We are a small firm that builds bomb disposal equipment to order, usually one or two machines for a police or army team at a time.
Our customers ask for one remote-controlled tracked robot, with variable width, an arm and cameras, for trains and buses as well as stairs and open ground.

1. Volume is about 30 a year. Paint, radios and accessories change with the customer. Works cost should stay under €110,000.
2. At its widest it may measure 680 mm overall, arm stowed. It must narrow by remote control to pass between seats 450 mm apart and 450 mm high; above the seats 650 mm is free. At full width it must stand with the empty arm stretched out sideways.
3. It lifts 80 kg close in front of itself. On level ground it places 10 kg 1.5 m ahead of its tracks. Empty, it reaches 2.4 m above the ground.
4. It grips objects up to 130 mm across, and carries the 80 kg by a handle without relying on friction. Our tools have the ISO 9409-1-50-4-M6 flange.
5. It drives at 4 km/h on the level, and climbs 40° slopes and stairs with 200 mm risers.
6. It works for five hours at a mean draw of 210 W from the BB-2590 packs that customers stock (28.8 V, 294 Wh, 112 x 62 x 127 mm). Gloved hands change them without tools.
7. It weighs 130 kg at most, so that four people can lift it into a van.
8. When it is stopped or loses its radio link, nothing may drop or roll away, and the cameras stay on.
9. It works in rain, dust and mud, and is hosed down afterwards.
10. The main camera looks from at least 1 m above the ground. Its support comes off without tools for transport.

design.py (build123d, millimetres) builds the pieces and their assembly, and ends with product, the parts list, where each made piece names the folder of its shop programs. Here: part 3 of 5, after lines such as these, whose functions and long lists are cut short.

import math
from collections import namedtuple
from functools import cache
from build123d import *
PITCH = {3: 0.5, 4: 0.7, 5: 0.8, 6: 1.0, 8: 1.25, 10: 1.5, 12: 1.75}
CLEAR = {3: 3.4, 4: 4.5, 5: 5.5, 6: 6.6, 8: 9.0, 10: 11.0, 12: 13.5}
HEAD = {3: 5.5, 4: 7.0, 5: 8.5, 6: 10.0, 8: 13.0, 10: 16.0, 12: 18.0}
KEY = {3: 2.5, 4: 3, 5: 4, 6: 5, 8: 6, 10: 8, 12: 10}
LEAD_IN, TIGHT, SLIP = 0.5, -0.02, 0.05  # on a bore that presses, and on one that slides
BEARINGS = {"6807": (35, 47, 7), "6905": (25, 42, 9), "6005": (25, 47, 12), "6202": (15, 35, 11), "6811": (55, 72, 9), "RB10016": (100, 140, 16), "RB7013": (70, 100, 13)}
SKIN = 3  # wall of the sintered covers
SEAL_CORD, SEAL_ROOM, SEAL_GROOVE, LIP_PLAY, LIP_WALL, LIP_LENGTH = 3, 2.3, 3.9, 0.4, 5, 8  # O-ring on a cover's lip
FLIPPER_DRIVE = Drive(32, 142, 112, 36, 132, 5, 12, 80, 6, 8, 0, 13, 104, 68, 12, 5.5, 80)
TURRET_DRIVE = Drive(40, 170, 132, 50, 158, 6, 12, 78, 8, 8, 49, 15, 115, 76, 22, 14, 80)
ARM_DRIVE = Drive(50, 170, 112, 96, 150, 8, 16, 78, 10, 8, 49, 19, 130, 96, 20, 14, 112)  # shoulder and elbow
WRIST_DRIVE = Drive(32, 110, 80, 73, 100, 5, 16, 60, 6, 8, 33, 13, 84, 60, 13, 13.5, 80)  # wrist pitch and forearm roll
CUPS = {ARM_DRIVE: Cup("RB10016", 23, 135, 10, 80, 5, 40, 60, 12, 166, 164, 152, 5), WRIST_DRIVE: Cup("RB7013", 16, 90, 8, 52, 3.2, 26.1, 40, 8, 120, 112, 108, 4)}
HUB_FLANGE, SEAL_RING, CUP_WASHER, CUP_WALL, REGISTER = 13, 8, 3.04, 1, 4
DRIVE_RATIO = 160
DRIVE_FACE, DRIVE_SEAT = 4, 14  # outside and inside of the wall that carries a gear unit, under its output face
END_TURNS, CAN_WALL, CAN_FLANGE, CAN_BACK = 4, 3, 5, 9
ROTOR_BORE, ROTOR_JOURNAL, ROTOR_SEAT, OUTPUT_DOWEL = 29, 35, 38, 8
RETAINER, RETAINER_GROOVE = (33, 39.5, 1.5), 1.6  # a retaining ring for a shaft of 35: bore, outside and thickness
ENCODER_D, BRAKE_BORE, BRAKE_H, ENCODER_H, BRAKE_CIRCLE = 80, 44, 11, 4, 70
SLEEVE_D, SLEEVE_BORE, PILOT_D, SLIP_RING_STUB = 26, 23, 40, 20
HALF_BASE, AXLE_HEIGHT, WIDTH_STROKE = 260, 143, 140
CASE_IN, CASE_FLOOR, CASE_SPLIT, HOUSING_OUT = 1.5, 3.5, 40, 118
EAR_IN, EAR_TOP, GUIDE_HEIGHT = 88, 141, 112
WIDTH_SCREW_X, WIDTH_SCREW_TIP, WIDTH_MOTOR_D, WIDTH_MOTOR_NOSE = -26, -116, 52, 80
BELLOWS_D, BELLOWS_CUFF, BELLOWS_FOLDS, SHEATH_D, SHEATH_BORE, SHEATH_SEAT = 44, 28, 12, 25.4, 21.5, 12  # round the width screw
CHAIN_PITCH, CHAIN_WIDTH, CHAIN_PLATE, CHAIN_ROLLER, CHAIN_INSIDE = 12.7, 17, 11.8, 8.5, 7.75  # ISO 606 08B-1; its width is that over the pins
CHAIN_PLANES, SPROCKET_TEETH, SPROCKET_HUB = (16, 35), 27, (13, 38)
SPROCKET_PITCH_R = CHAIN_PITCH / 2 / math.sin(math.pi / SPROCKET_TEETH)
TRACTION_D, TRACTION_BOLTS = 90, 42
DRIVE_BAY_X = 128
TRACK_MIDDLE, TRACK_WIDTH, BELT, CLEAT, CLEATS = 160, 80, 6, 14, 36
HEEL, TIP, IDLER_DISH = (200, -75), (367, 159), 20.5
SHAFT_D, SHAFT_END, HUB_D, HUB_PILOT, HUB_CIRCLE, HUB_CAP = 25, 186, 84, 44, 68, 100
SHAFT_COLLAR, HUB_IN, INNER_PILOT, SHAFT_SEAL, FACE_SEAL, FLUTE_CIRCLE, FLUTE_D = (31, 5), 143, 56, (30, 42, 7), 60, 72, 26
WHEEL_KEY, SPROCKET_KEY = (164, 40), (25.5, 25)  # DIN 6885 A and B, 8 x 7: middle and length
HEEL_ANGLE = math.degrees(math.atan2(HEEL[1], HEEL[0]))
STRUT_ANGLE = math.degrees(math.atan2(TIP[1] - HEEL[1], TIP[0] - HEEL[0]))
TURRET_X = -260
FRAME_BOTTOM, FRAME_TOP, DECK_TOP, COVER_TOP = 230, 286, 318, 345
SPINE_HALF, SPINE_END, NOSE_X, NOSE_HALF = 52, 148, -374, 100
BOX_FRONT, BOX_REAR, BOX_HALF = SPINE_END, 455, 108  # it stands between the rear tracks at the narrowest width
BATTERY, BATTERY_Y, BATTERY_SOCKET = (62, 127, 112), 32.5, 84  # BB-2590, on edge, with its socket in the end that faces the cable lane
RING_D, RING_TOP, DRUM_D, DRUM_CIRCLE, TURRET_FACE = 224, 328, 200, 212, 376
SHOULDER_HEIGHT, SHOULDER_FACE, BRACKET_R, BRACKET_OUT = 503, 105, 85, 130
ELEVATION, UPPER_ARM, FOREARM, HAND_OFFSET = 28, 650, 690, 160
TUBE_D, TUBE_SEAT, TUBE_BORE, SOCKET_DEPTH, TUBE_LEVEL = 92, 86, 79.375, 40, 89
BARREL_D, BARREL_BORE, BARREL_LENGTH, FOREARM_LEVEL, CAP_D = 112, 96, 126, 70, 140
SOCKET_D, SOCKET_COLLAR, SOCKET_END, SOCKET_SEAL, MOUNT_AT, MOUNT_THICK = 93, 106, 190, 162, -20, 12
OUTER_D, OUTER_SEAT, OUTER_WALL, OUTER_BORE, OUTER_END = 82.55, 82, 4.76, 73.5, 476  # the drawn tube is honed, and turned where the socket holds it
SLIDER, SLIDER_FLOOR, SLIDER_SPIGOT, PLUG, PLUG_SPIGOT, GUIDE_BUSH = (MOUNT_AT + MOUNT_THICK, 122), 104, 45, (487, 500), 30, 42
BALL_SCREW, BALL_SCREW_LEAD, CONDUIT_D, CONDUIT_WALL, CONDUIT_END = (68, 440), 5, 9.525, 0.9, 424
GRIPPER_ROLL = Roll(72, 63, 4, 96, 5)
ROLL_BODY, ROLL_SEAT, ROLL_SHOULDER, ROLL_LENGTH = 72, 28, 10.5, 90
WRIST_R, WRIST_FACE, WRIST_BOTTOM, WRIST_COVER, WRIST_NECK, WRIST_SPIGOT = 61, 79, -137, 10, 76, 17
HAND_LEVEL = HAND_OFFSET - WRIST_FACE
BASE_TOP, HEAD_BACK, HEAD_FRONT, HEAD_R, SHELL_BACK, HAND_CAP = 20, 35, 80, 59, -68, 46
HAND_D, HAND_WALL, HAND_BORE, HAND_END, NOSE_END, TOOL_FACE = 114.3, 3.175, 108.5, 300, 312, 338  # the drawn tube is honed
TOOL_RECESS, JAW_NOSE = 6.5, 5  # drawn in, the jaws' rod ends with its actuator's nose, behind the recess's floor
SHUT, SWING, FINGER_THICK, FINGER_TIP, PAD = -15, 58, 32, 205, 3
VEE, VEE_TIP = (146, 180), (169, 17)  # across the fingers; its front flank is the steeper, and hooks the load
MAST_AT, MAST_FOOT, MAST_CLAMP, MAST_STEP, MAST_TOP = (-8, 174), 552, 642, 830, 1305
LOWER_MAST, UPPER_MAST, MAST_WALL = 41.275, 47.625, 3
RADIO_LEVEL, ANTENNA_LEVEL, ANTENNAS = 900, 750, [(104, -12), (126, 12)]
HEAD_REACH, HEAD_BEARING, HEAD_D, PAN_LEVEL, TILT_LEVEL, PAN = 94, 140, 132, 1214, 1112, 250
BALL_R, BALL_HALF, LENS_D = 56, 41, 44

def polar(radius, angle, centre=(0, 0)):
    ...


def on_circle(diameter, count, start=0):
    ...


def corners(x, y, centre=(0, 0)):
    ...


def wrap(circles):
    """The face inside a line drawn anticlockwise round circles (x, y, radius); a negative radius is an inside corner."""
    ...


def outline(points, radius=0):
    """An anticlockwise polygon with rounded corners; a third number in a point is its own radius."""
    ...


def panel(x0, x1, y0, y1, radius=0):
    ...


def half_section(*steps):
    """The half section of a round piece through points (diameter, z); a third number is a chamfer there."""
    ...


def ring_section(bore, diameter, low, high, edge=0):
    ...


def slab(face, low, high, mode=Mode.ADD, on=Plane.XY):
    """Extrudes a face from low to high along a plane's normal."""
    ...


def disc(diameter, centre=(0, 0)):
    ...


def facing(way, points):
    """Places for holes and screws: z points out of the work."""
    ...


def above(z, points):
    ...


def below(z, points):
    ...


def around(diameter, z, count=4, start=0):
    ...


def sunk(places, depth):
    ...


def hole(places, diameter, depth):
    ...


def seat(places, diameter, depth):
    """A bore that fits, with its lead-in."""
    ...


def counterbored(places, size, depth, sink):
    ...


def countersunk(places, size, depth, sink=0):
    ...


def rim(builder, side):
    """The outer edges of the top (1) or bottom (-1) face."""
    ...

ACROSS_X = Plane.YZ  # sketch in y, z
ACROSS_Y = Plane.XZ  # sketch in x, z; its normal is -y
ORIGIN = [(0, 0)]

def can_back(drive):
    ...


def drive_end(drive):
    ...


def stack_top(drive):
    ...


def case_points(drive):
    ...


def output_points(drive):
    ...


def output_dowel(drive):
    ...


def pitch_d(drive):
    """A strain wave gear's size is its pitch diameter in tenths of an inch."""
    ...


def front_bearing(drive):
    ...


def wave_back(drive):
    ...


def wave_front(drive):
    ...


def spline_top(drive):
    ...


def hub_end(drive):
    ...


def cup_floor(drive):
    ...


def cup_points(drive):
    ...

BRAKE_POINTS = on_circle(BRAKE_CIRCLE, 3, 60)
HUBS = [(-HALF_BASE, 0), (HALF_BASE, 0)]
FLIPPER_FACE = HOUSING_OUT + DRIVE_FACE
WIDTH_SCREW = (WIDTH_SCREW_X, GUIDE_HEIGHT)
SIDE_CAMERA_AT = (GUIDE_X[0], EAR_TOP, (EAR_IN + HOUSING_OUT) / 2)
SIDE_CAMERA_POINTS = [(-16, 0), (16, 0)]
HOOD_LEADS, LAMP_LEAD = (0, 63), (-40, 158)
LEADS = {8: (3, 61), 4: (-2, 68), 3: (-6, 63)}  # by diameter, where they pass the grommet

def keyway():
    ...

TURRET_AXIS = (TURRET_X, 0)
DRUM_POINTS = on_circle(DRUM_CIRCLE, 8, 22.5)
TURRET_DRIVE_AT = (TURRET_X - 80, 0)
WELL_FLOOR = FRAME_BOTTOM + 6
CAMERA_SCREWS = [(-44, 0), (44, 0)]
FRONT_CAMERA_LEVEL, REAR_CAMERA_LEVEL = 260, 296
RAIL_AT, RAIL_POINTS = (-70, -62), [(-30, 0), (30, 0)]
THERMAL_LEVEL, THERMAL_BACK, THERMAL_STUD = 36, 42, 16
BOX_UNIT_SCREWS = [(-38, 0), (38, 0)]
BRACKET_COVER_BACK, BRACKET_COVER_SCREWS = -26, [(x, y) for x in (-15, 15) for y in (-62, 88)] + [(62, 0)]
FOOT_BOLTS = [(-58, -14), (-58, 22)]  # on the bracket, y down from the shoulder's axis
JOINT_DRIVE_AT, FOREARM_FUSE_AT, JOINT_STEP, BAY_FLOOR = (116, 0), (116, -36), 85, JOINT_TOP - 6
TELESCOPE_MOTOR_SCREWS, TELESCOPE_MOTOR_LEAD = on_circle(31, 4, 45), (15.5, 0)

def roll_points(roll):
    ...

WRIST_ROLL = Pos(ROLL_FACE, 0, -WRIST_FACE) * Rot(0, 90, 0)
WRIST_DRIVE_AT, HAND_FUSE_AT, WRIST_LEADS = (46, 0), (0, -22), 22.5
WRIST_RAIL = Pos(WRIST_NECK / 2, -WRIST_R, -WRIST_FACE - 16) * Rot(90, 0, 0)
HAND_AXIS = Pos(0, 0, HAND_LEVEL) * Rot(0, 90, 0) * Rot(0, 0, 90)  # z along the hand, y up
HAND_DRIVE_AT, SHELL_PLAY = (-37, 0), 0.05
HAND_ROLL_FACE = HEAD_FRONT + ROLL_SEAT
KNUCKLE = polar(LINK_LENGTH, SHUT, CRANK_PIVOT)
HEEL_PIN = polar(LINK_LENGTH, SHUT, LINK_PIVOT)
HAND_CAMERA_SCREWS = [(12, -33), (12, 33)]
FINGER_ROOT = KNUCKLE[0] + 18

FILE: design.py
def make_finger():
    half = FINGER_THICK / 2
    with BuildPart() as finger:
        slab(wrap([(*KNUCKLE, 11), (FINGER_ROOT + 2, PAD + 2, 2), (FINGER_TIP - 2, PAD + 2, 2), (FINGER_TIP - 3, PAD + 6, 3), (*HEEL_PIN, 11)]), -half, half)
        slab(panel(HEEL_PIN[0] - 12, KNUCKLE[0] + 13, 0, 70), -8, 8, Mode.SUBTRACT)
        for low, high in ((-half, -10), (10, half)):
            slab(panel(FINGER_ROOT + 8, FINGER_TIP, 0, 70), low, high, Mode.SUBTRACT)
        slab(outline([(VEE[0], 0), (VEE[1], 0), (VEE[1], PAD), (*VEE_TIP, 5), (VEE[0], PAD)]), -half, half, Mode.SUBTRACT)
        hole(above(half, [KNUCKLE, HEEL_PIN]), 8 + TIGHT, FINGER_THICK)
    return finger.part


def make_finger_pad():
    with BuildPart() as pad:
        slab(panel(VEE[1] + 2, FINGER_TIP - 3, -10, 10, 2), 0, PAD)
    return pad.part


# ---------------------------------------------------------------- mast; x, y from its own axis, z from the floor
FOOT_BACK, FOOT_PLATE, FOOT_BLOCK = BRACKET_OUT - MAST_AT[1], 14, 30
MAST_KEY = facing((-1, 0, 0), [(-FOOT_BLOCK, 0, MAST_FOOT + 6)])  # a pin in a notch: the mast goes back in one way only
MAST_FOOT_BOLTS = facing((0, 1, 0), [(x - MAST_AT[0], FOOT_BACK + FOOT_PLATE, SHOULDER_HEIGHT - y) for x, y in FOOT_BOLTS])
MAST_LEVER = facing((0, 1, 0), [(0, 34, MAST_CLAMP - 72)])
STEP_SCREWS = around(UPPER_MAST, MAST_STEP + 24, 4, 45)
RADIO_SCREWS = [(40, 0), (80, 0)]
HEAD_AT = polar(HEAD_REACH, HEAD_BEARING)
HEAD_SCREWS = around(56, MAST_TOP - 70, 4, HEAD_BEARING)[1:]
SERVO_POINTS, SERVO_OUT_POINTS = on_circle(32, 3, 270), on_circle(20, 3, 90)
SERVO_D, SERVO_H = 42, 16
PAN_SEAT = PAN_LEVEL + SERVO_H


def make_mast_foot():
    """Its plate lies on the shoulder bracket, beside and over the bracket's cover."""
    back, edge, low, over_cover = FOOT_BOLTS[0][0] - 14 - MAST_AT[0], BRACKET_COVER_BACK - 1 - MAST_AT[0], SHOULDER_HEIGHT - 36, SHOULDER_HEIGHT + 75
    with BuildPart() as foot:
        slab(panel(-FOOT_BLOCK, 26, MAST_FOOT - 10, MAST_CLAMP, 4), -34, -FOOT_BACK - FOOT_PLATE, on=ACROSS_Y)
        chamfer(foot.faces().sort_by(Axis.Y)[-1].edges(), 3)
        slab(outline([(back, low), (edge, low), (edge, over_cover, 10), (26, over_cover, 0), (26, MAST_CLAMP), (-FOOT_BLOCK, MAST_CLAMP), (back, SHOULDER_HEIGHT + 40)], 4),
             -FOOT_BACK - FOOT_PLATE, -FOOT_BACK, on=ACROSS_Y)
        seat(above(MAST_CLAMP, ORIGIN), LOWER_MAST + 0.125, MAST_CLAMP - MAST_FOOT)
        hole(above(MAST_FOOT, ORIGIN), 18, 10)
        hole(MAST_FOOT_BOLTS, CLEAR[8], FOOT_PLATE)
        hole(MAST_KEY, 6 + TIGHT, 12)
        hole(MAST_LEVER, 8, 16)
    return foot.part


def make_lower_mast():
    with BuildPart() as tube:
        revolve(ring_section(LOWER_MAST - 2 * MAST_WALL, LOWER_MAST, MAST_FOOT, MAST_STEP + 60), Axis.Z)
        hole(sunk(STEP_SCREWS, 3), 3, 5)
        slab(wrap([(0, MAST_FOOT - 4, 3.1), (0, MAST_KEY[0].position.Z + 1, 3.1)]), -LOWER_MAST, 0, Mode.SUBTRACT, ACROSS_X)
    return tube.part


def make_upper_mast():
    with BuildPart() as tube:
        revolve(ring_section(UPPER_MAST - 2 * MAST_WALL, UPPER_MAST, MAST_STEP, MAST_TOP - 32), Axis.Z)
        countersunk(STEP_SCREWS, 3, 5)
        hole(sunk(HEAD_SCREWS, 4), 3, 5)
        hole(around(UPPER_MAST, RADIO_LEVEL + 32, 1), 14.5, 7)  # radio lead
    return tube.part


def mast_bracket(tube, thick, radio):
    with BuildPart() as bracket:
        slab(wrap([(0, 0, tube / 2 + 6), (*ANTENNAS[0], 14), (*ANTENNAS[1], 14)] if radio else
                  [(0, 0, tube / 2 + 6), (40, -19, -10), (80, -19, -10), (*ANTENNAS[0], 14), (*ANTENNAS[1], 14), (90, 19, -10), (40, 19, -10)]), 0, thick)
        seat(above(thick, ORIGIN), round(tube + 0.1, 1), thick)
        hole(above(thick, ANTENNAS), 18.5 if radio else 12.2, thick)
        hole(around(tube + 12, thick / 2, 1, 180), 5, 8)
        if radio:
            hole(above(thick, RADIO_SCREWS), CLEAR[4], thick)
            hole(above(thick, [(60, 0)]), 12, thick)
    return bracket.part


def make_radio_bracket():
    return mast_bracket(UPPER_MAST, 12, True)


def make_antenna_bracket():
    return mast_bracket(LOWER_MAST, 10, False)


def make_head_hood():
    top, head = MAST_TOP, Pos(*HEAD_AT)
    with BuildPart() as hood:
        slab(disc(56), top - 112, top)
        fillet(rim(hood, 1), 8)
        slab(wrap([(0, 0, 27), (*HEAD_AT, HEAD_D / 2 + 2)]), top - 32, top - 10)
        slab(disc(HEAD_D, HEAD_AT), PAN_LEVEL + 2, top - 32)
        slab(disc(HEAD_D - 2 * SKIN, HEAD_AT), PAN_LEVEL + 2, top - 14, Mode.SUBTRACT)
        slab(disc(SERVO_D + 8, HEAD_AT), PAN_SEAT, top - 14)
        slab(wrap([(0, 0, 8 + SKIN), (*HEAD_AT, 8 + SKIN)]), top - 32 - SKIN, top - 14)  # walls and floor of the cable way
        slab(disc(UPPER_MAST + 0.4), top - 112, top - 32, Mode.SUBTRACT)
        slab(disc(36), top - 32, top - 14, Mode.SUBTRACT)
        slab(wrap([(0, 0, 8), (*HEAD_AT, 8)]), top - 32, top - 14, Mode.SUBTRACT)  # cable way
        hole([head * p for p in below(PAN_SEAT, ORIGIN)], 14, top - 14 - PAN_SEAT)
        counterbored([head * p for p in above(top - 10, SERVO_POINTS)], 3, top - 10 - PAN_SEAT, top - 16 - PAN_SEAT)
        countersunk(HEAD_SCREWS, 3, 6)
    return hood.part


def make_camera_yoke():
    """Round the tilt axis, which is y; the lens looks along x."""
    top, cheek = PAN_LEVEL - TILT_LEVEL, BALL_HALF + 1
    slot = lambda wall: wrap([(0, 0, BALL_R + 2 + wall), (-70, 14 + 1.5 * wall, 0), (-70, -80, 0), (70, -80, 0), (70, 38 + 1.5 * wall, 0)])
    with BuildPart() as roof:
        slab(slot(SKIN), -cheek - SKIN, cheek + SKIN, on=ACROSS_Y)
        slab(disc(122), 27, top, Mode.INTERSECT)
    with BuildPart() as yoke:
        with BuildSketch(Plane.XZ):
            with BuildLine():
                Polyline((0, -64), (0, top), (HEAD_D / 2, top), (HEAD_D / 2 - 3, 0))
                TangentArc((HEAD_D / 2 - 3, 0), (0, -64), tangent=(-3, -top))
            make_face()
        revolve(axis=Axis.Z)
        slab(disc(120), 28, top - 6, Mode.SUBTRACT)
        add(roof.part)
        slab(slot(0), -cheek, cheek, Mode.SUBTRACT, ACROSS_Y)
        hole(below(0, ORIGIN), 36, BALL_R + 8)
        slab(wrap([(0, 0, SERVO_D / 2 + 0.3), (0, -70, SERVO_D / 2 + 0.3)]), -cheek - 8, -cheek, Mode.SUBTRACT, ACROSS_Y)
        slab(outline([(cheek, -4, 0), (59, -4), (59, 30, 0), (cheek + 8, 30, 0), (cheek + 8, 5, 0), (cheek, 5, 0)], 5), -3, 3, Mode.SUBTRACT, ACROSS_X)  # cable way
        hole(above(top, SERVO_OUT_POINTS), CLEAR[3], 6)
        hole(above(top, ORIGIN), 14, 6)
        counterbored([TILT_SERVO * p for p in below(-SERVO_H - 20, SERVO_POINTS)], 3, 20, 14)
        hole(facing((0, -1, 0), [(0, -HEAD_D / 2, 0)]), 8.1, HEAD_D / 2 - cheek)
    return yoke.part


def make_yoke_plug():
    """It shuts the hole in the yoke's roof through which the pan servo's screws go in."""
    with BuildPart() as plug:
        slab(disc(2 * (BALL_R + 2 + SKIN)), -19, 19, on=ACROSS_Y)
        slab(disc(2 * (BALL_R + 2)), -19, 19, Mode.SUBTRACT, ACROSS_Y)
        slab(disc(35.9), BALL_R - 6, BALL_R + 8, Mode.INTERSECT)
    return plug.part


TILT_SERVO = Pos(0, BALL_HALF + 9 - SERVO_H, 0) * Rot(90, 0, 0)
BALL_LID = -BALL_HALF + 8
BALL_SCREWS = facing((0, -1, 0), [(x, BALL_LID - 4, z) for x, z in ((-8, 34), (-8, -34))])
ZOOM_SCREWS = [(-22, 0), (6, 0)]
LAMP_PLACE = Rot(0, 38, 0) * Pos(BALL_R - 4, 0, 0) * Rot(0, 90, 0)


def make_camera_ball():
    floor = BALL_HALF + 9 - SERVO_H
    with BuildPart() as ball:
        Sphere(BALL_R, rotation=(90, 0, 180))
        slab(disc(2 * BALL_R + 2), -BALL_HALF, -BALL_LID, Mode.INTERSECT, ACROSS_Y)
        slab(disc(LENS_D + 8), 36, BALL_R - 6, on=ACROSS_X)
        slab(disc(LENS_D + 0.4), BALL_R - 10, BALL_R, Mode.SUBTRACT, ACROSS_X)
        slab(disc(LENS_D - 6), 30, BALL_R, Mode.SUBTRACT, ACROSS_X)
        slab(panel(-34, 34, -21, 21), -floor + 6, -BALL_LID, Mode.SUBTRACT, ACROSS_Y)
        slab(disc(SERVO_D + 2), -BALL_HALF, -floor, Mode.SUBTRACT, ACROSS_Y)
        hole([TILT_SERVO * p for p in above(6, SERVO_OUT_POINTS)], CLEAR[3], 6)
        hole([TILT_SERVO * p for p in above(6, ORIGIN)], 14, 6)
        hole(sunk(BALL_SCREWS, 4), 5, 8)  # heat-set inserts
        slab(panel(-6.3, 6.3, -20.3, 20.3), 0, 10, Mode.SUBTRACT, Plane(LAMP_PLACE))
        hole([LAMP_PLACE], 5, 24)
        counterbored(below(-BALL_R, ZOOM_SCREWS), 3, BALL_R - 21, BALL_R - 26)
    return ball.part


def make_ball_lid():
    with BuildPart() as lid:
        Sphere(BALL_R, rotation=(90, 0, 180))
        slab(disc(2 * BALL_R + 2), -BALL_LID, BALL_HALF, Mode.INTERSECT, ACROSS_Y)
        counterbored(sunk(BALL_SCREWS, -8), 4, 12, 8)
        hole(facing((0, -1, 0), [(0, -BALL_HALF, 0)]), 8.3, 6)
    return lid.part


# ---------------------------------------------------------------- standard parts and bought units
@cache
def screw(standard, size, length):
    head, tip = HEAD[size], ((0, -length), (size, -length, min(0.12 * size, 0.6)))
    height = {"ISO4762": size, "ISO7380": 0.55 * size}.get(standard, 0)
    steps = {"ISO4762": ((size, 0), (head, 0), (head, size, 0.1 * size), (0, size)),
             "ISO7380": ((size, 0), (1.8 * size, 0), (1.8 * size, 0.15 * size), (1.4 * size, 0.4 * size), (0.9 * size, height), (0, height)),
             "ISO10642": ((size, -0.62 * size), (2.24 * size, 0), (0, 0)),
             "ISO4026": ((size, 0), (0, 0))}[standard]
    key = KEY[size] * {"ISO4762": 1, "ISO4026": 0.66}.get(standard, 0.8)
    with BuildPart() as part:
        revolve(half_section(*tip, *steps), Axis.Z)
        slab(outline(on_circle(key / math.cos(math.pi / 6), 6)), height - 0.45 * size, height, Mode.SUBTRACT)
    return part.part


def round_part(*steps):
    with BuildPart() as part:
        revolve(half_section(*steps), Axis.Z)
    return part.part


def ring(bore, diameter, low, high, edge=0):
    with BuildPart() as part:
        revolve(ring_section(bore, diameter, low, high, edge), Axis.Z)
    return part.part


def dowel(diameter, length):  # ISO 2338
    return ring(0, diameter, 0, length, diameter / 10)


def race_d(name):
    bore, outside, _ = BEARINGS[name]
    return bore + (0.5 if name.startswith("RB") else 0.32) * (outside - bore)


def inner_ring(name):
    bore, _, width = BEARINGS[name]
    return ring(bore, race_d(name), 0, width)


def outer_ring(name):
    _, outside, width = BEARINGS[name]
    return ring(race_d(name) + 0.1, outside, 0, width, 0.3)


def reducer_case(drive):
    back, register, teeth = -drive.length, drive.stator + 2 * CAN_WALL, pitch_d(drive)
    with BuildPart() as case:
        revolve(half_section((drive.output + 0.1, -DRIVE_SEAT), (drive.case - 0.03, -DRIVE_SEAT, LEAD_IN), (drive.case - 0.03, back), (register, back), (register, back + REGISTER + 0.1),
                             (teeth, back + REGISTER + 0.1), (teeth, back + 7.5), (drive.output + 0.1, back + 7.5)), Axis.Z)
        hole(below(back, case_points(drive)), CLEAR[drive.case_screw], drive.length)
    return case.part


def reducer_output(drive):
    bore, recess = (30, SHAFT_COLLAR[1] + 1) if drive is FLIPPER_DRIVE else (SLEEVE_D, 3)
    back, cup, front = 7.6 - drive.length, pitch_d(drive) - 2 * CUP_WALL, wave_front(drive)
    with BuildPart() as output:
        revolve(half_section((PILOT_D, 0), (drive.output, 0, LEAD_IN), (drive.output, back), (cup, back), (cup, front + 1), (44, front + 1), (44, front + 5),
                             (bore, front + 5), (bore, -recess), (PILOT_D, -recess)), Axis.Z)
        hole(above(0, output_points(drive)), drive.out_screw, 2 * drive.out_screw + 3)
        if drive.dowel:
            hole(above(0, output_dowel(drive)), OUTPUT_DOWEL + TIGHT, 10)
    return output.part

def circular_spline(drive):
    """Of a cup set; its teeth, like the flexspline's, are left off."""
    back, top, register, pilot, teeth = -drive.length, spline_top(drive), drive.stator + 2 * CAN_WALL, CUPS[drive].pilot - 0.02, pitch_d(drive) + 0.1
    with BuildPart() as spline:
        revolve(half_section((teeth, top + REGISTER - 0.5), (pilot, top + REGISTER - 0.5, LEAD_IN), (pilot, top), (drive.case, top, LEAD_IN), (drive.case, back, LEAD_IN),
                             (register, back), (register, back + REGISTER + 0.1), (teeth, back + REGISTER + 0.1)), Axis.Z)
        hole(below(back, case_points(drive)), CLEAR[drive.case_screw], top - back)
    return spline.part


def flexspline(drive):
    cup, top, teeth, lip = CUPS[drive], hub_end(drive) - CUP_WASHER, pitch_d(drive), wave_back(drive) - 0.5
    diaphragm = cup_floor(drive) + 2 * CUP_WALL
    with BuildPart() as spline:
        revolve(half_section((cup.boss_bore, top), (cup.boss, top), (cup.boss, diaphragm), (teeth, diaphragm, 1), (teeth, lip), (teeth - 2 * CUP_WALL, lip),
                             (teeth - 2 * CUP_WALL, diaphragm - CUP_WALL, 0.5), (cup.boss, diaphragm - CUP_WALL), (cup.boss, cup_floor(drive)), (cup.boss_bore, cup_floor(drive))), Axis.Z)
        hole(above(top, cup_points(drive)), CLEAR[cup.screw], cup.boss_thick)
    return spline.part


def wave_generator(drive):
    """Its bore is ground to N6, and its hub bears on the inner ring of the rotor's front bearing."""
    bore, outside, hub = ROTOR_JOURNAL - 0.02, pitch_d(drive) - 2 * CUP_WALL - 0.1, front_bearing(drive) + 7
    return round_part((bore, hub), (ROTOR_SEAT, hub), (ROTOR_SEAT, wave_back(drive)), (outside, wave_back(drive), LEAD_IN), (outside, wave_front(drive), LEAD_IN), (bore, wave_front(drive)))


def output_seal(drive):
    return ring(drive.output, drive.output + 10, -DRIVE_FACE - 8, -DRIVE_FACE - 1, 0.5)


def stator(drive):
    top, low, bore, coils = stack_top(drive), stack_top(drive) - drive.stack, drive.gap + 0.4, (drive.gap + 4, drive.stator - 6)
    return round_part((bore, top), (coils[0], top), (coils[0], top + END_TURNS, 1), (coils[1], top + END_TURNS, 1), (coils[1], top), (drive.stator, top),
                      (drive.stator, low), (coils[1], low), (coils[1], low - END_TURNS, 1), (coils[0], low - END_TURNS, 1), (coils[0], low), (bore, low))


def rotor(drive):
    return ring(ROTOR_SEAT + 0.04, drive.gap - 0.4, stack_top(drive) - drive.stack, stack_top(drive))


def screwed_ring(diameter, height):
    """The fixed half of a brake or an encoder."""
    with BuildPart() as part:
        revolve(ring_section(BRAKE_BORE, diameter, -height, 0), Axis.Z)
        hole(above(0, BRAKE_POINTS), CLEAR[3], height)
    return part.part


def retaining_ring():
    bore, outside, thick = RETAINER
    with BuildPart() as clip:
        slab(disc(outside) - disc(bore) - panel(0, outside, -2, 2), 0, thick)
    return clip.part


def brake_hub():
    return ring(ROTOR_JOURNAL + 0.05, BRAKE_BORE - 0.4, 1 - BRAKE_H, -2)


def parallel_key(length):  # DIN 6885 A
    with BuildPart() as key:
        slab(wrap([(0, 4 - length / 2, 4), (0, length / 2 - 4, 4)]), SHAFT_D / 2 - 4, SHAFT_D / 2 + 3, on=ACROSS_X)
    return key.part


def square_key(length):  # DIN 6885 B
    with BuildPart() as key:
        slab(panel(-4, 4, -length / 2, length / 2), SHAFT_D / 2 - 4, SHAFT_D / 2 + 3, on=ACROSS_X)
    return key.part


def sprocket(planes):
    """Teeth in each chain's plane, on a web that is set in towards the hub's middle."""
    (low, high), tooth, rim_d = SPROCKET_HUB, 0.93 * CHAIN_INSIDE, 2 * SPROCKET_PITCH_R - 18
    with BuildSketch() as teeth:
        Circle(SPROCKET_PITCH_R + 3.5)
        with Locations(*on_circle(2 * SPROCKET_PITCH_R, SPROCKET_TEETH)):
            Circle(CHAIN_ROLLER / 2 + 0.1, mode=Mode.SUBTRACT)
        Circle(rim_d / 2, mode=Mode.SUBTRACT)
    with BuildPart() as part:
        revolve(half_section((0, low), (30, low), (30, low + 0.5), (40, low + 0.5), (40, high - 0.5), (30, high - 0.5), (30, high), (0, high)), Axis.Z)
        for z in planes:
            slab(disc(rim_d + 1), *sorted(z + math.copysign(1, sum(SPROCKET_HUB) / 2 - z) * side for side in (-1.4, tooth / 2)))
            slab(teeth.sketch, z - tooth / 2, z + tooth / 2)
        hole(above(high, ORIGIN), SHAFT_D + 0.02, high - low)
        slab(keyway(), low, high, Mode.SUBTRACT)
    return part.part


def chain():
    run = lambda r: wrap([(0, 0, SPROCKET_PITCH_R + r), (HALF_BASE, 0, SPROCKET_PITCH_R + r)])
    with BuildPart() as part:
        slab(run(CHAIN_PLATE / 2), -CHAIN_WIDTH / 2, CHAIN_WIDTH / 2)
        slab(run(-CHAIN_PLATE / 2), -CHAIN_WIDTH / 2, CHAIN_WIDTH / 2, Mode.SUBTRACT)
        slab(run(3.8), -CHAIN_INSIDE / 2, CHAIN_INSIDE / 2, Mode.SUBTRACT)
    return part.part


def chain_tensioner():
    """An elastic ring that rolls between the two runs and spreads them; its teeth are left off."""
    across = SPROCKET_PITCH_R + 4.1
    with BuildPart() as part:
        for mode, wall in ((Mode.ADD, 0), (Mode.SUBTRACT, 4)):
            slab(Face(Wire([Edge.make_ellipse(64 - wall, across - wall)])), -3.7, 3.7, mode)
    return part.part


def lead_grommet():
    with BuildPart() as part:
        slab(disc(19.3, HOOD_LEADS), HOUSING_OUT - 10, HOUSING_OUT)
        for d, at in LEADS.items():
            hole(above(HOUSING_OUT, [at]), d, 10)
    return part.part


def cover_seal(room, low):
    line = (Pos(0, 0, low + LIP_LENGTH / 2) * room(SEAL_ROOM / 2)).outer_wire()
    with BuildPart() as part:
        sweep(Plane(line @ 0, z_dir=line % 0) * disc(SEAL_CORD), line)
    return part.part


def traction_motor():
    with BuildPart() as case:
        revolve(half_section((SHAFT_D + 0.1, 44), (TRACTION_D, 44, 2), (TRACTION_D, HOUSING_OUT), (98, HOUSING_OUT), (98, 164), (84, 164), (84, 181, 3), (0, 181),
                             (0, 90), (SHAFT_D + 0.1, 90)), Axis.Z)
        slab(panel(-52, 52, -52, 52, 8), HOUSING_OUT, HOUSING_OUT + 8)
        hole(above(HOUSING_OUT + 8, corners(TRACTION_BOLTS, TRACTION_BOLTS)), CLEAR[6], 8)
    return case.part


def traction_shaft():
    with BuildPart() as shaft:
        revolve(half_section((0, 31), (8, 31), (8, 13.5), (SHAFT_D - 0.02, 13.5, LEAD_IN), (SHAFT_D - 0.02, 38), (30, 38), (30, 43), (SHAFT_D, 43), (SHAFT_D, 89.9), (0, 89.9)), Axis.Z)
        add(Pos(0, 0, SPROCKET_KEY[0]) * square_key(SPROCKET_KEY[1] - 1))
    return shaft.part


def width_motor():
    nose = WIDTH_MOTOR_NOSE
    with BuildPart() as case:
        revolve(half_section((22.1, nose - 4), (BELLOWS_CUFF, nose - 4), (BELLOWS_CUFF, nose), (WIDTH_MOTOR_D, nose, 1), (WIDTH_MOTOR_D, 141, 2), (0, 141), (0, 96.1), (22.1, 96.1)), Axis.Z)
        slab(panel(-28, 28, -28, 28, 5) - disc(30), EAR_IN - 6, EAR_IN)
        hole(above(EAR_IN, corners(22, 22)), 4, 6)
    return case.part


def width_bellows():
    """Drawn open; it folds flat between the nut's collar and the motor's."""
    low, top, cloth = SPINE_HALF - WIDTH_STROKE + 6.5, WIDTH_MOTOR_NOSE - 0.5, 0.5
    pitch, cuff = (top - low - 8) / BELLOWS_FOLDS, BELLOWS_CUFF - 0.8
    folds = [(BELLOWS_D - 2 * cloth if k % 2 else BELLOWS_CUFF + 0.2, low + 4 + pitch * k / 2) for k in range(2 * BELLOWS_FOLDS + 1)]
    inside = [(cuff, low), (cuff, low + 3.5), *folds, (cuff, top - 3.5), (cuff, top)]
    outside = [(cuff + 3, low), (cuff + 3, low + 3.5), *((d + 2 * cloth, z) for d, z in folds), (cuff + 3, top - 3.5), (cuff + 3, top)]
    return round_part(*inside, *outside[::-1])


def screw_nut(diameter, body, length, bolts, size, collar=0):
    """A flanged nut for a lead screw or ball screw; its flange bears on z = 0. With a collar for bellows, its screws lie flush."""
    with BuildPart() as nut:
        slab(wrap([(side * (bolts + (7 if collar else 5) - body / 2), 0, body / 2) for side in (-1, 1)]), 0, 6)
        slab(disc(body - 0.04), -length, 0)
        if collar:
            slab(disc(collar), 6, 10)
            countersunk(above(6, [(-bolts, 0), (bolts, 0)]), size, 6)
        hole(above(10, ORIGIN), diameter + 0.1, length + 10)
        hole(above(6, [(-bolts, 0), (bolts, 0)]), CLEAR[size], 6)
    return nut.part


def boxed_unit(length, width, height, plate, points, bore, edge=2):
    """A housed unit on a foot plate (length, width, thickness) with holes at points."""
    with BuildPart() as unit:
        slab(panel(-length / 2, length / 2, -width / 2, width / 2, 2 * edge), 0, height)
        chamfer(rim(unit, 1), edge)
        slab(panel(-plate[0] / 2, plate[0] / 2, -plate[1] / 2, plate[1] / 2, 3), 0, plate[2])
        hole(above(plate[2], points), bore, plate[2])
    return unit.part


def driving_camera():
    with BuildPart() as unit:
        add(boxed_unit(76, 42, 22, (100, 42, 6), CAMERA_SCREWS, CLEAR[4]))
        hole(above(22, ORIGIN), 22, 2)
        hole(above(22, corners(26, 9)), 12, 1.5)  # lamps and distance sensors
    return unit.part


def satellite_receiver():
    with BuildPart() as unit:
        add(boxed_unit(72, 56, 32, (100, 24, 4), [(-44, 0), (44, 0)], CLEAR[4], 4))
        for low in (-29, 27):
            slab(panel(-24, 24, 8, 24, 3), low, low + 2, Mode.SUBTRACT, ACROSS_Y)
        for low in (-37, 35):
            slab(panel(-16, 16, 8, 24, 3), low, low + 2, Mode.SUBTRACT, ACROSS_X)
    return unit.part


def side_camera():
    with BuildPart() as unit:
        slab(panel(-21, 21, -15, 15, 3), 0, 38)
        chamfer(rim(unit, 1), 2)
        counterbored(above(38, SIDE_CAMERA_POINTS), 4, 38, 26)
        slab(panel(-13, 13, 8, 32, 3), 13.5, 15, Mode.SUBTRACT, ACROSS_Y)
    return unit.part


def hand_camera():
    with BuildPart() as unit:
        slab(outline([(1, 0, 0), (40, 0, 0), (40, 20), (62, 24), (62, 62), (10, 70), (1, 56)], 4), -27, 27, on=ACROSS_Y)
        slab(panel(2, 22, -39, 39, 4), 0, 4)
        hole(above(4, HAND_CAMERA_SCREWS), CLEAR[4], 4)
        hole(facing((1, 0, 0), [(62, 0, 43)]), 22, 2)
        hole(facing((1, 0, 0), [(62, y, z) for y, z in corners(19, 9, (0, 43))]), 8, 1)
    return unit.part


def loudspeaker():
    with BuildPart() as unit:
        slab(panel(-57, 57, -18, 18, 6), 0, 4)
        slab(panel(-30, 30, -16, 16, 6), 0, 30)
        add(Pos(0, 0, 52) * Rot(0, -90, 0) * round_part((0, -44), (56, -44, 6), (70, -10), (70, 42, 3), (58, 42), (40, 36), (0, 36)))
        hole(above(4, [(-50, 0), (50, 0)]), CLEAR[4], 4)
    return unit.part


def thermal_camera():
    """It looks along x, over the battery box: the shoulder stands before it."""
    with BuildPart() as unit:
        revolve(half_section((0, -THERMAL_STUD), (12, -THERMAL_STUD), (12, 0), (30, 0), (30, 12), (0, 12)), Axis.Z)
        add(Pos(0, 0, THERMAL_LEVEL) * Rot(0, 90, 0) * round_part((0, -THERMAL_BACK), (54, -THERMAL_BACK, 4), (58, 14), (68, 14, 2), (68, 38, 2), (54, 38), (44, 30), (0, 30)))
    return unit.part


def accessory_rail():  # MIL-STD-1913
    with BuildPart() as rail:
        slab(outline([(-7.8, 0), (7.8, 0), (7.8, 3.6), (10.6, 6.4), (7.8, 9.4), (-7.8, 9.4), (-10.6, 6.4), (-7.8, 3.6)]), -55, 55, on=ACROSS_X)
        for x in range(-50, 51, 10):
            slab(panel(x - 2.6, x + 2.6, -11, 11), 6.4, 9.4, Mode.SUBTRACT)
        counterbored(above(9.4, RAIL_POINTS), 4, 9.4, 6.4)
    return rail.part


def gland(size, bore):
    with BuildPart() as part:
        revolve(half_section((bore, -8), (size, -8), (size, 4), (size + 3, 6), (size + 3, size + 6, 3), (bore, size + 6)), Axis.Z)
        slab(outline(on_circle(size + 6, 6)) - disc(bore + 2), 0, 4)
    return part.part


def battery():
    """Its socket faces -y."""
    end = BATTERY[1] / 2
    with BuildPart() as pack:
        slab(panel(-BATTERY[0] / 2, BATTERY[0] / 2, 0, BATTERY[2], 4), -end, end, on=ACROSS_Y)
        chamfer(pack.faces().sort_by(Axis.Y)[-1].edges(), 3)
        hole(facing((0, -1, 0), [(0, -end, BATTERY_SOCKET)]), 20, 6)
    return pack.part


def load_ring():
    with BuildPart() as part:
        revolve(ring_section(TURRET_DRIVE.case + 4, RING_D, DECK_TOP - TURRET_FACE, RING_TOP - TURRET_FACE, LEAD_IN), Axis.Z)
        hole(above(RING_TOP - TURRET_FACE, DRUM_POINTS), CLEAR[6], RING_TOP - DECK_TOP)
    return part.part


def turret_slip_ring_rotor():
    """A rubber sleeve on its stub plugs into the turret's cable sleeve, so that the arm lifts off."""
    low, neck = WELL_FLOOR + 6.1 - TURRET_FACE, drive_end(TURRET_DRIVE) + 2
    return round_part((0, low), (22.8, low, 1), (22.8, neck), (SLIP_RING_STUB, neck), (SLIP_RING_STUB, neck + 10), (0, neck + 10))


def turret_slip_ring():
    with BuildPart() as part:
        revolve(half_section((0, 0), (56, 0), (56, 26, 1), (SLEEVE_BORE + 0.12, 26), (SLEEVE_BORE + 0.12, 6), (0, 6)), Axis.Z)
        slab(panel(-10, 10, -40, 40, 4), 0, 3)
        hole(above(3, [(0, -34), (0, 34)]), CLEAR[3], 3)
    return part.part


def roll_actuator(roll, bolts):
    with BuildPart() as case:
        revolve(half_section((48.1, -ROLL_SHOULDER), (roll.flange, -ROLL_SHOULDER, 1), (roll.flange, -ROLL_SEAT), (ROLL_BODY, -ROLL_SEAT), (ROLL_BODY, -ROLL_LENGTH, 2),
                             (20, -ROLL_LENGTH), (20, -70.1), (48.1, -70.1)), Axis.Z)
        counterbored(above(-ROLL_SHOULDER, bolts), roll.screw, ROLL_SEAT - ROLL_SHOULDER, roll.sink)
    return case.part


def roll_output(roll):
    with BuildPart() as output:
        revolve(half_section((PILOT_D, 0), (roll.output, 0, LEAD_IN), (roll.output, -10), (48, -10), (48, -70), (20, -70), (20, -3), (PILOT_D, -3)), Axis.Z)
        hole(above(0, roll_points(roll)), roll.screw, 10)
    return output.part


def telescope_motor():
    with BuildPart() as case:
        revolve(half_section((20.1, SLIDER[0]), (42, SLIDER[0]), (42, 76, 2), (34, 76), (34, 92, 1), (20.1, 92)), Axis.Z)
        hole(below(SLIDER[0], TELESCOPE_MOTOR_SCREWS), 4, 11)
    return case.part


def telescope_hub():
    low, seat_at = SLIDER[0] + 1, BALL_SCREW[0] - 2
    with BuildPart() as hub:
        revolve(half_section((CLEAR[6], low), (20, low), (20, 94), (12.04, 94), (12.04, seat_at), (CLEAR[6], seat_at)), Axis.Z)
        slab(panel(0, 7.8, -2, 2), seat_at, 94, Mode.SUBTRACT)
    return hub.part


def telescope_screw():
    low, end = BALL_SCREW
    with BuildPart() as spindle:
        revolve(half_section((0, low + 18), (6, low + 18), (6, low), (12, low, 1), (12, 94), (16, 94), (16, end, 2), (0, end)), Axis.Z)
        slab(wrap([(0, low + 5, 2), (0, low + 21, 2)]), 3.5, 7.5, on=ACROSS_X)  # DIN 6885 A 4 x 4
    return spindle.part


def socket_seal():
    with BuildPart() as part:
        with Locations(Pos(0, 0, SOCKET_SEAL)):
            Torus((OUTER_SEAT + SEAL_ROOM) / 2, SEAL_CORD / 2)
    return part.part


def face_seal():
    with BuildPart() as part:
        with Locations(Pos(0, 0, SEAL_ROOM / 2)):
            Torus(FACE_SEAL / 2, SEAL_CORD / 2)
    return part.part


def breather():
    return round_part((0, -8), (12, -8), (12, 0), (17, 0), (17, 7, 1.5), (0, 7))


def servo_case():
    with BuildPart() as case:
        revolve(half_section((10, -SERVO_H), (SERVO_D, -SERVO_H, LEAD_IN), (SERVO_D, -1, LEAD_IN), (26.1, -1), (26.1, -9.1), (10, -9.1)), Axis.Z)
        hole(below(-SERVO_H, SERVO_POINTS), 3, 8)
    return case.part


def servo_output():
    with BuildPart() as output:
        revolve(ring_section(10, 26, -9, 0), Axis.Z)
        hole(above(0, SERVO_OUT_POINTS), 3, 8)
    return output.part


LEVER_STUD = 16


def clamping_lever():
    with BuildPart() as lever:
        revolve(half_section((0, -LEVER_STUD), (8, -LEVER_STUD, 0.6), (8, 0), (16, 0), (18, 6), (18, 24, 2), (0, 24)), Axis.Z)
        add(Pos(0, 0, 15) * Rot(0, 80, 0) * round_part((0, 0), (11, 0), (16, 74, 2), (0, 74)))
    return lever.part


def mesh_radio():
    with BuildPart() as radio:
        slab(panel(30, 92, -22, 22, 5), -104, 0)
        for z in range(-94, -10, 12):
            for side in (-1, 1):
                slab(panel(38, 84, side * 22 - 3, side * 22 + 3), z, z + 6, Mode.SUBTRACT)
        hole(above(0, RADIO_SCREWS), 4, 10)
    return radio.part


def antenna():
    knee = RADIO_LEVEL + 20
    with BuildPart() as rod:
        revolve(half_section((0, ANTENNA_LEVEL - 44), (10, ANTENNA_LEVEL - 44, 1), (10, ANTENNA_LEVEL - 10), (12, ANTENNA_LEVEL - 10), (12, ANTENNA_LEVEL + 10),
                             (18, ANTENNA_LEVEL + 10), (18, knee, 2), (0, knee)), Axis.Z)
        add(Pos(0, 0, knee - 6) * Rot(0, 8, 0) * round_part((0, 0), (12, 0), (12, 44), (19, 48), (19, 244, 2), (0, 244)))
    return rod.part


def thin_nut(size=12, flats=18):  # ISO 4035
    with BuildPart() as nut:
        slab(outline(on_circle(flats / math.cos(math.pi / 6), 6)) - disc(size), 0, 6)
    return nut.part


def camera_block():
    with BuildPart() as block:
        slab(panel(-33, 22, -22, 22, 2), -21, 20)
        slab(disc(38), 22, 33, on=ACROSS_X)
        hole(below(-21, ZOOM_SCREWS), 3, 7)
    return block.part


def flat_block(length, width, height):
    with BuildPart() as block:
        slab(panel(-length / 2, length / 2, -width / 2, width / 2, 2), 0, height)
    return block.part


# ---------------------------------------------------------------- what carries the pieces: (body, place)
SIDES = ["left", "right"]
CORNERS = ["front left", "rear left", "rear right", "front right"]
HOME = Location()
FLIP = Rot(180, 0, 0)


def moved(carriers, place=HOME, body="{}"):
    """The same carriers at another place, or on the bodies that they carry in turn."""
    return [(body.format(name), at * place) for name, at in carriers]


BODY = [("body", HOME)]
MODULE = [(f"{side} module", Rot(0, 0, 180 * k) * Pos(0, -WIDTH_STROKE, AXLE_HEIGHT) * Rot(90, 0, 0)) for k, side in enumerate(SIDES)]
AXLE = [(name, at * Pos(*hub)) for name, at in MODULE for hub in HUBS]
TRACTION = [(f"{side} drive", at) for side, (_, at) in zip(SIDES, MODULE)]
WIDTH_SHAFT = [(f"{side} width screw", at * Pos(*WIDTH_SCREW)) for side, (_, at) in zip(SIDES, MODULE)]
WIDTH_NUT = [("body", at * Pos(*WIDTH_SCREW, SPINE_HALF - WIDTH_STROKE)) for _, at in MODULE]
WHEEL = [(f"{corner} wheel", at) for corner, (_, at) in zip(CORNERS, AXLE)]
FLIPPER = [(f"{corner} flipper", at * Pos(0, 0, TRACK_MIDDLE) * Rot(0, 0 if k % 2 else 180, 0)) for k, (corner, (_, at)) in enumerate(zip(CORNERS, AXLE))]
STRUT = moved(FLIPPER, Pos(*HEEL) * Rot(0, 0, STRUT_ANGLE))
FLIPPER_ARM = [(f"{corner} flipper", at * Pos(0, 0, FLIPPER_FACE) * Rot(0, 0, HEEL_ANGLE if k % 2 else 180 - HEEL_ANGLE))
               for k, (corner, (_, at)) in enumerate(zip(CORNERS, AXLE))]
IDLER = [(f"{corner} {end} idler", at * Pos(*point) * (HOME if k % 2 else FLIP))
         for k, (corner, (_, at)) in enumerate(zip(CORNERS, FLIPPER)) for end, point in (("heel", HEEL), ("tip", TIP))]
IDLER_SEAT = [(FLIPPER[k // 2][0], at) for k, (_, at) in enumerate(IDLER)]

TURRET_PLACE = Pos(*TURRET_AXIS, TURRET_FACE)
ARM_PLACE = Pos(*TURRET_AXIS, SHOULDER_HEIGHT) * Rot(0, -ELEVATION, 0)
ELBOW_FACE = SHOULDER_FACE - 2 * TUBE_LEVEL
DRUM = [("body", TURRET_PLACE)]
TABLE = [("turret", TURRET_PLACE)]
BRACKET = [("turret", Pos(TURRET_X, SHOULDER_FACE, SHOULDER_HEIGHT) * Rot(-90, 0, 0))]
SHOULDER = [("upper arm", ARM_PLACE * Pos(0, SHOULDER_FACE, 0) * Rot(-90, 0, 0))]
ELBOW = [("upper arm", ARM_PLACE * Pos(UPPER_ARM, ELBOW_FACE, 0) * Rot(0, 0, 180) * Rot(-90, 0, 0))]
BARREL = moved(ELBOW, body="forearm")
SOCKET = moved(BARREL, Pos(0, 0, FOREARM_LEVEL) * Rot(0, 90, 0))
TELESCOPE, TELESCOPE_SHAFT = moved(SOCKET, body="telescope"), moved(SOCKET, body="telescope screw")
WRIST = [("wrist", ARM_PLACE * Pos(UPPER_ARM - FOREARM, ELBOW_FACE - FOREARM_LEVEL, WRIST_FACE))]
HAND = moved(WRIST, body="hand")
HAND_TUBE, SPINDLE = moved(HAND, HAND_AXIS), moved(HAND, HAND_AXIS, "gripper")
PALM = moved(HAND, Pos(TOOL_FACE, 0, HAND_LEVEL), "gripper")
JAW = [(side, PALM[0][1] * place) for side, place in (("right", HOME), ("left", FLIP))]
FOREARM_ROLL_CASE, ROLL_CASE = moved(WRIST, WRIST_ROLL), moved(HAND_TUBE, Pos(0, 0, HAND_ROLL_FACE))
FOREARM_ROLL_OUT, ROLL_OUT = moved(FOREARM_ROLL_CASE, body="telescope"), moved(ROLL_CASE, body="gripper")

MAST = [("turret", Pos(TURRET_X + MAST_AT[0], MAST_AT[1], 0))]
YOKE = moved(MAST, Pos(*HEAD_AT, TILT_LEVEL) * Rot(0, 0, PAN), "camera yoke")
BALL = moved(YOKE, body="camera ball")
PAN_SERVO = Pos(*HEAD_AT, PAN_LEVEL) * Rot(0, 180, 0)
SERVO_CASE = moved(MAST, PAN_SERVO) + moved(YOKE, TILT_SERVO)
SERVO_OUT = moved(YOKE, Pos(0, 0, PAN_LEVEL - TILT_LEVEL) * Rot(0, 180, 0)) + moved(BALL, TILT_SERVO)

# Each joint drive: its joint, its size, what carries its case, and what its output moves
DRIVES = [*((f"{corner} flipper", FLIPPER_DRIVE, (name, at * Pos(0, 0, FLIPPER_FACE) * Rot(0, 0, 180 * (k % 2))), FLIPPER_ARM[k])
            for k, (corner, (name, at)) in enumerate(zip(CORNERS, AXLE))),
          ("turret", TURRET_DRIVE, *moved(DRUM, Rot(0, 0, 180)), TABLE[0]), ("shoulder", ARM_DRIVE, SHOULDER[0], BRACKET[0]), ("elbow", ARM_DRIVE, ELBOW[0], BARREL[0]),
          ("wrist pitch", WRIST_DRIVE, *moved(WRIST, Rot(0, 0, WRIST_LEADS)), HAND[0]), ("forearm roll", WRIST_DRIVE, *FOREARM_ROLL_CASE, *FOREARM_ROLL_OUT)]


def cases(*sizes, level=lambda drive: 0):
    return [(name, at * Pos(0, 0, level(drive))) for _, drive, (name, at), _ in DRIVES if drive in sizes or not sizes]


def rotors(*sizes, level=lambda drive: 0):
    return [(f"{joint} rotor", at * Pos(0, 0, level(drive))) for joint, drive, (_, at), _ in DRIVES if drive in sizes or not sizes]


def outputs(*sizes):
    return [out for _, drive, _, out in DRIVES if drive in sizes]


SMALL_BRAKES = (FLIPPER_DRIVE, TURRET_DRIVE, WRIST_DRIVE)
encoder_level = lambda drive: can_back(drive) - BRAKE_H
RETAINERS = rotors(level=lambda drive: can_back(drive) - RETAINER[2]) + rotors(level=wave_front)
OUTPUT_DOWELS = [(name, at * Pos(*output_dowel(drive)[0], -9.5)) for _, drive, _, (name, at) in DRIVES if drive.dowel]
BULKHEAD_PLACE = Rot(90, 0, 0) * Rot(0, 90, 0)
SMALL_DRIVES = [*moved(BODY, Pos(*TURRET_DRIVE_AT, WELL_FLOOR)), *moved(SHOULDER + ELBOW, Pos(*JOINT_DRIVE_AT, BAY_FLOOR) * FLIP),
                *moved(WRIST, Pos(*WRIST_DRIVE_AT, WRIST_BOTTOM)), *moved(HAND, Pos(*HAND_DRIVE_AT, BASE_TOP))]
AXIS_DRIVES = moved(MODULE, Pos(DRIVE_BAY_X, 0, FLIPPER_FACE - DRIVE_SEAT + 5) * FLIP)
DRIVING_CAMERAS = [("body", Pos(x, 0, z) * Rot(0, 0, turn) * BULKHEAD_PLACE) for x, z, turn in ((NOSE_X, FRONT_CAMERA_LEVEL, 180), (BOX_REAR, REAR_CAMERA_LEVEL, 0))]
RAILS = moved(BODY, Pos(*RAIL_AT, COVER_TOP)) + moved(WRIST, WRIST_RAIL)
SIDE_CAMERAS = moved(MODULE, Pos(*SIDE_CAMERA_AT) * Rot(-90, 0, 0))

# Screws: standard, size and length. All have thread lock, which also seals those in through holes
SCREWS = {
    "Flipper case screw": ("ISO4762", 5, 35), "Turret case screw": ("ISO4762", 6, 50), "Arm case screw": ("ISO4762", 8, 55), "Wrist case screw": ("ISO4762", 5, 40),
    "Flipper output screw": ("ISO4762", 6, 16), "Turret output screw": ("ISO4762", 8, 30), "Arm output screw": ("ISO4762", 10, 30), "Wrist output screw": ("ISO4762", 6, 25),
    "Arm cup screw": ("ISO4762", 12, 25), "Wrist cup screw": ("ISO4762", 8, 20), "Arm ring screw": ("ISO10642", 5, 16), "Wrist ring screw": ("ISO10642", 4, 16),
    "Brake screw": ("ISO7380", 3, 22), "Belly screw": ("ISO7380", 4, 10), "Jack screw": ("ISO4762", 8, 35),
    "Chain case screw": ("ISO4762", 5, 40), "Traction motor screw": ("ISO4762", 6, 16), "Width motor screw": ("ISO4762", 4, 35), "Width nut screw": ("ISO10642", 5, 16),
    "Guide screw": ("ISO4026", 6, 16), "Sprocket screw": ("ISO7380", 8, 16), "Axis drive screw": ("ISO4762", 4, 8), "Hood screw": ("ISO4762", 5, 70),
    "Side cover screw": ("ISO4762", 3, 10), "Side camera screw": ("ISO4762", 4, 20),
    "Strut screw": ("ISO4762", 8, 25), "Tensioner screw": ("ISO4762", 8, 30), "Idler screw": ("ISO7380", 8, 16), "Wheel screw": ("ISO7380", 6, 55),
    "Wheel cap screw": ("ISO10642", 10, 25), "Deck screw": ("ISO4762", 8, 35), "Tub screw": ("ISO10642", 6, 16), "Drum screw": ("ISO4762", 6, 30),
    "Deck cover screw": ("ISO4762", 4, 16), "Small drive screw": ("ISO4762", 3, 8), "Slip ring screw": ("ISO4762", 3, 8), "Computer screw": ("ISO4762", 3, 8),
    "Board screw": ("ISO4762", 3, 16), "Driving camera screw": ("ISO4762", 4, 12), "Rail screw": ("ISO7380", 4, 8), "Loudspeaker screw": ("ISO7380", 4, 8), "Post screw": ("ISO7380", 4, 10),
    "Bulkhead screw": ("ISO7380", 6, 16), "Tray screw": ("ISO7380", 4, 10), "Wing unit screw": ("ISO7380", 4, 10), "Box lid screw": ("ISO7380", 4, 12),
    "Receiver screw": ("ISO7380", 4, 12), "Bracket screw": ("ISO4762", 10, 35), "Table cover screw": ("ISO7380", 4, 10), "Bracket cover screw": ("ISO7380", 4, 10),
    "Tube screw": ("ISO4762", 6, 12), "Joint cover screw": ("ISO7380", 4, 12), "Elbow cap screw": ("ISO4762", 4, 20), "Socket screw": ("ISO10642", 6, 16),
    "Telescope mount screw": ("ISO10642", 4, 12), "Telescope hub screw": ("ISO4762", 6, 90), "Forearm roll screw": ("ISO10642", 5, 10),
    "Bush screw": ("ISO7380", 6, 16), "Telescope stop screw": ("ISO7380", 6, 12), "Telescope motor screw": ("ISO10642", 4, 20),
    "Telescope nut screw": ("ISO4762", 5, 16), "Slider screw": ("ISO10642", 5, 10), "Plug screw": ("ISO10642", 5, 12), "Roll case screw": ("ISO4762", 4, 20),
    "Plug flange screw": ("ISO4762", 6, 20), "Spindle screw": ("ISO4762", 4, 16), "Wrist cover screw": ("ISO4762", 3, 12), "Hand bulkhead screw": ("ISO4762", 8, 30),
    "Shell screw": ("ISO7380", 4, 10), "Hand cap screw": ("ISO7380", 4, 10), "Hand tube screw": ("ISO10642", 4, 8), "Tool flange screw": ("ISO4026", 6, 10),
    "Palm screw": ("ISO4762", 6, 30), "Crosshead screw": ("ISO4762", 8, 65), "Hand camera screw": ("ISO4762", 4, 12), "Mast foot screw": ("ISO4762", 8, 30),
    "Mast screw": ("ISO10642", 3, 8), "Head screw": ("ISO10642", 3, 8), "Zoom camera screw": ("ISO4762", 3, 10), "Bracket set screw": ("ISO4026", 5, 6), "Radio screw": ("ISO4762", 4, 20),
    "Servo case screw": ("ISO4762", 3, 12), "Servo output screw": ("ISO4762", 3, 12), "Ball lid screw": ("ISO7380", 4, 10)}

FITTED = {}  # piece: for each carrier, its copies as (name, body, place)


def fit(piece, shape, carriers, places=(HOME,)):
    """Copies of a piece at each of the places on each of the carriers."""
    FITTED[piece] = [[(f"{piece}-{k * len(places) + i + 1}", body, at * place) for i, place in enumerate(places)] for k, (body, at) in enumerate(carriers)]
    return [place * shape for row in FITTED[piece] for _, _, place in row]


def screws(piece, carriers, places):
    return fit(piece, screw(*SCREWS[piece]), carriers, places)


def up(z):
    return [Pos(0, 0, z)]


# ---------------------------------------------------------------- materials and bought parts
ALUMINIUM, STRONG_ALUMINIUM, SHEET_ALUMINIUM, STEEL = "aluminium 6061-T6", "aluminium 7075-T6", "aluminium 5052-H32", "alloy steel 42CrMo4"
BLACK, OLIVE = "black anodised", "#6f7c3c paint"
MADE = {
    (ALUMINIUM, BLACK): [
        "Frame", "Deck", "Deck cover", "Camera post", "Front bulkhead", "Rear bulkhead", "Battery hatch", "Side housing", "Chain case", "Wheel hub", "Sprocket wheel",
        "Outer wheel", "Wheel cap", "Flipper strut", "Idler", "Turret drum", "Joint housing", "Upper arm tube", "Elbow barrel", "Forearm socket", "Outer tube",
        "Inner tube", "Wiper cap", "Wrist housing", "Roll housing", "Hand base", "Hand bulkhead", "Hand tube", "Hand nose", "Mast foot", "Lower mast", "Upper mast", "Antenna bracket", "Radio bracket",
        "Arm gear housing", "Wrist gear housing", "Arm seal ring", "Wrist seal ring", "Screw sheath"],
    (ALUMINIUM, "aluminium"): [
        "Flipper motor can", "Turret motor can", "Arm motor can", "Wrist motor can", "Turret cable sleeve", "Arm cable sleeve", "Wrist cable sleeve",
        "Flipper motor shield", "Turret motor shield", "Arm motor shield", "Wrist motor shield", "Telescope mount", "Telescope slider", "Cable conduit"],
    (STRONG_ALUMINIUM, BLACK): ["Flipper arm", "Turret table", "Shoulder bracket", "Telescope plug", "Gripper spindle", "Tool flange", "Palm", "Finger", "Jaw link",
                                "Track tensioner", "Arm output hub", "Wrist output hub"],
    (SHEET_ALUMINIUM, BLACK): ["Battery tray", "Box lid", "Table cover", "Bracket cover", "Belly plate"],
    (STEEL, "steel"): ["Flipper rotor shaft", "Turret rotor shaft", "Arm rotor shaft", "Wrist rotor shaft", "Wheel shaft", "Idler axle"],
    (STEEL, "blackened steel"): ["Crosshead", "Jaw crank", "Rod extension"],
    (STEEL, "chrome"): ["Width guide"],
    ("structural steel S355", "steel"): ["Arm cup washer", "Wrist cup washer"],
    ("acetal (POM)", "black plastic"): ["Telescope bush"],
    ("PA12", OLIVE): ["Side cover", "Joint cover", "Wrist cover", "Hand cap"],
    ("PA12", "black plastic"): ["Motor hood", "Elbow cap", "Hand shell", "Head hood", "Camera yoke", "Yoke plug", "Camera ball", "Ball lid"],
    ("rubber NR", "black rubber"): ["Track"],
    ("rubber NBR", "black rubber"): ["Finger pad", "Telescope wiper", "Battery nest"],
    ("foam", "black rubber"): ["Battery pad", "Deck gasket", "Hatch gasket"],
    ("FR4", "green plastic"): ["Power board"]}


def threads(size, places, depth, male=False, pitch=None):
    return [{"male": male, "d": size, "pitch": pitch or PITCH[size], "from": list(p.position), "to": list((p * Pos(0, 0, -depth)).position)} for p in places]


def bought(name, grams, finish="steel", screwed=None, material=None):
    return {"bought": name, "grams": grams, "finish": finish, **({"threads": screwed} if screwed else {}), **({"material": material} if material else {})}


def drive_parts(name, drive, reducer_grams, motor, motor_grams):
    """A cup set's "reducer" is its circular spline, and its "reducer output" the flexspline."""
    if drive in CUPS:
        reducer, shares, screwed = f"strain wave gear component set, cup type, size {drive.size}, ratio {DRIVE_RATIO}, {drive.case} across", (0.5, 0.1, 0.4), None
    else:
        reducer, shares = f"light hollow strain wave gear unit size {drive.size}, ratio {DRIVE_RATIO}, with cross roller output bearing", (0.5, 0.4, 0.1)
        screwed = threads(drive.out_screw, above(0, output_points(drive)), 2 * drive.out_screw + 3)
    case, output, wave = (round(share * reducer_grams) for share in shares)
    return {f"{name} reducer": bought(reducer, case), f"{name} reducer output": bought(reducer, output, screwed=screwed), f"{name} wave generator": bought(reducer, wave),
            f"{name} seal": bought(f"radial shaft seal {drive.output} x {drive.output + 10} x 7, NBR", round(drive.output / 6), "black rubber", material="rubber NBR"),
            f"{name} stator": bought(motor, round(0.75 * motor_grams), "copper"), f"{name} rotor": bought(motor, round(0.25 * motor_grams))}


def bearing_parts(name, number, grams, kind="sealed ball bearing"):
    unit = bought(f"{kind} {number}, {' x '.join(map(str, BEARINGS[number]))}", grams / 2)
    return {f"{name} bearing outer ring": unit, f"{name} bearing inner ring": unit}


def unit_parts(name, **parts):
    """The fixed and the moving part of one bought unit: (grams, finish, threads)."""
    return {piece.replace("_", " "): bought(name, *data) for piece, data in parts.items()}


DARK, UNIT_THREADS = "black paint", threads(4, below(0, BOX_UNIT_SCREWS), 9)
BOUGHT = {
    **drive_parts("Flipper", FLIPPER_DRIVE, 2100, "frameless brushless motor 104 x 12, 28 V 200 W 2 N m", 520),
    **drive_parts("Turret", TURRET_DRIVE, 3600, "frameless brushless motor 115 x 22, 28 V 400 W 4 N m", 1100),
    **drive_parts("Arm", ARM_DRIVE, 3200, "frameless brushless motor 130 x 20, 28 V 400 W 6.2 N m", 1450),
    **drive_parts("Wrist", WRIST_DRIVE, 890, "frameless brushless motor 84 x 13, 28 V 120 W 1.5 N m", 360),
    **bearing_parts("Arm output", "RB10016", 830, "crossed roller bearing"), **bearing_parts("Wrist output", "RB7013", 350, "crossed roller bearing"),
    **bearing_parts("Rotor", "6807", 30), **bearing_parts("Shield", "6807", 30), **bearing_parts("Case", "6905", 42), **bearing_parts("Wheel", "6005", 80),
    **bearing_parts("Idler", "6202", 45), **bearing_parts("Nose", "6811", 84),
    **unit_parts("spring-applied hollow brake 24 V 8 W 5 N m", Brake=(210, DARK), Brake_hub=(30,)),
    **unit_parts("spring-applied hollow brake 24 V 14 W 10 N m", Arm_brake=(410, DARK), Arm_brake_hub=(30,)),
    **unit_parts("absolute multi-turn magnetic ring encoder 5 V", Encoder=(20, "green plastic"), Encoder_ring=(15,)),

    **unit_parts("sealed brushless motor 28 V 900 W with planetary gearbox 35:1, encoder and 4 N m brake",
                 Traction_motor=(3600, DARK), Traction_motor_shaft=(300, "steel", threads(8, below(13.5, ORIGIN), 17.5))),
    **unit_parts("sealed brushless motor 28 V 120 W with encoder, planetary gearbox and lead screw Tr20 x 4 with its bronze nut",
                 Width_motor=(560, DARK, threads(4, above(EAR_IN, corners(22, 22)), 6)), Width_screw=(470,), Width_nut=(180, "bronze")),
    **unit_parts("sealed brushless motor 28 V 100 W with encoder, spring-applied brake and planetary gearbox, 480 rpm 1.8 N m, keyed hollow shaft on a 4 kN thrust bearing",
                 Telescope_motor=(560, DARK, threads(4, below(SLIDER[0], TELESCOPE_MOTOR_SCREWS), 11)), Telescope_motor_hub=(40,)),
    **unit_parts("ball screw 16 x 5 with wiped flange nut, 7 kN", Telescope_screw=(480, "steel", threads(6, below(BALL_SCREW[0], ORIGIN), 18)), Telescope_nut=(130,)),
    **unit_parts("hollow servo actuator 28 V 100 W, 160:1, 80 N m, with encoder and brake 160 N m at the output",
                 Roll_actuator=(1100, DARK), Roll_actuator_output=(400, "steel", threads(4, above(0, roll_points(GRIPPER_ROLL)), 10))),
    **unit_parts("self-locking linear servo actuator 28 V 100 W, 5 kN, 28 mm stroke, with encoder and driver",
                 Jaw_actuator=(650, DARK, threads(20, above(JAW_NOSE, ORIGIN), JAW_NOSE, True, 1.5)), Jaw_actuator_rod=(50, "steel", threads(8, above(0, ORIGIN), 16))),
    **unit_parts("hollow geared servo 12 V 6 W, 2 N m, with encoder and a lip seal on its output",
                 Camera_servo=(55, DARK, threads(3, below(-SERVO_H, SERVO_POINTS), 8)), Camera_servo_output=(20, "steel", threads(3, above(0, SERVO_OUT_POINTS), 8))),
    **unit_parts("slip ring, 2 x 40 A, 8 signals and two Ethernet channels", Turret_slip_ring=(160, DARK), Turret_slip_ring_rotor=(40, DARK)),
    **unit_parts("capsule slip ring, 2 x 10 A, 4 signals and Ethernet", Hand_slip_ring=(25, DARK), Hand_slip_ring_rotor=(15, DARK)),
    "Battery": bought("lithium-ion battery BB-2590, 28.8 V 294 Wh, 10 A, with protection circuit, thermistor and pull strap", 1400, DARK),
    "Battery plug": bought("keyed plug for the BB-2590's six-pole socket, 20 A", 20, "black plastic"),
    "Contactor": bought("sealed contactor 28 V 100 A with mirror contact, four 20 A pack fuses, a 60 A main fuse and a 10 A fuse ahead of it", 330, "black plastic", UNIT_THREADS),
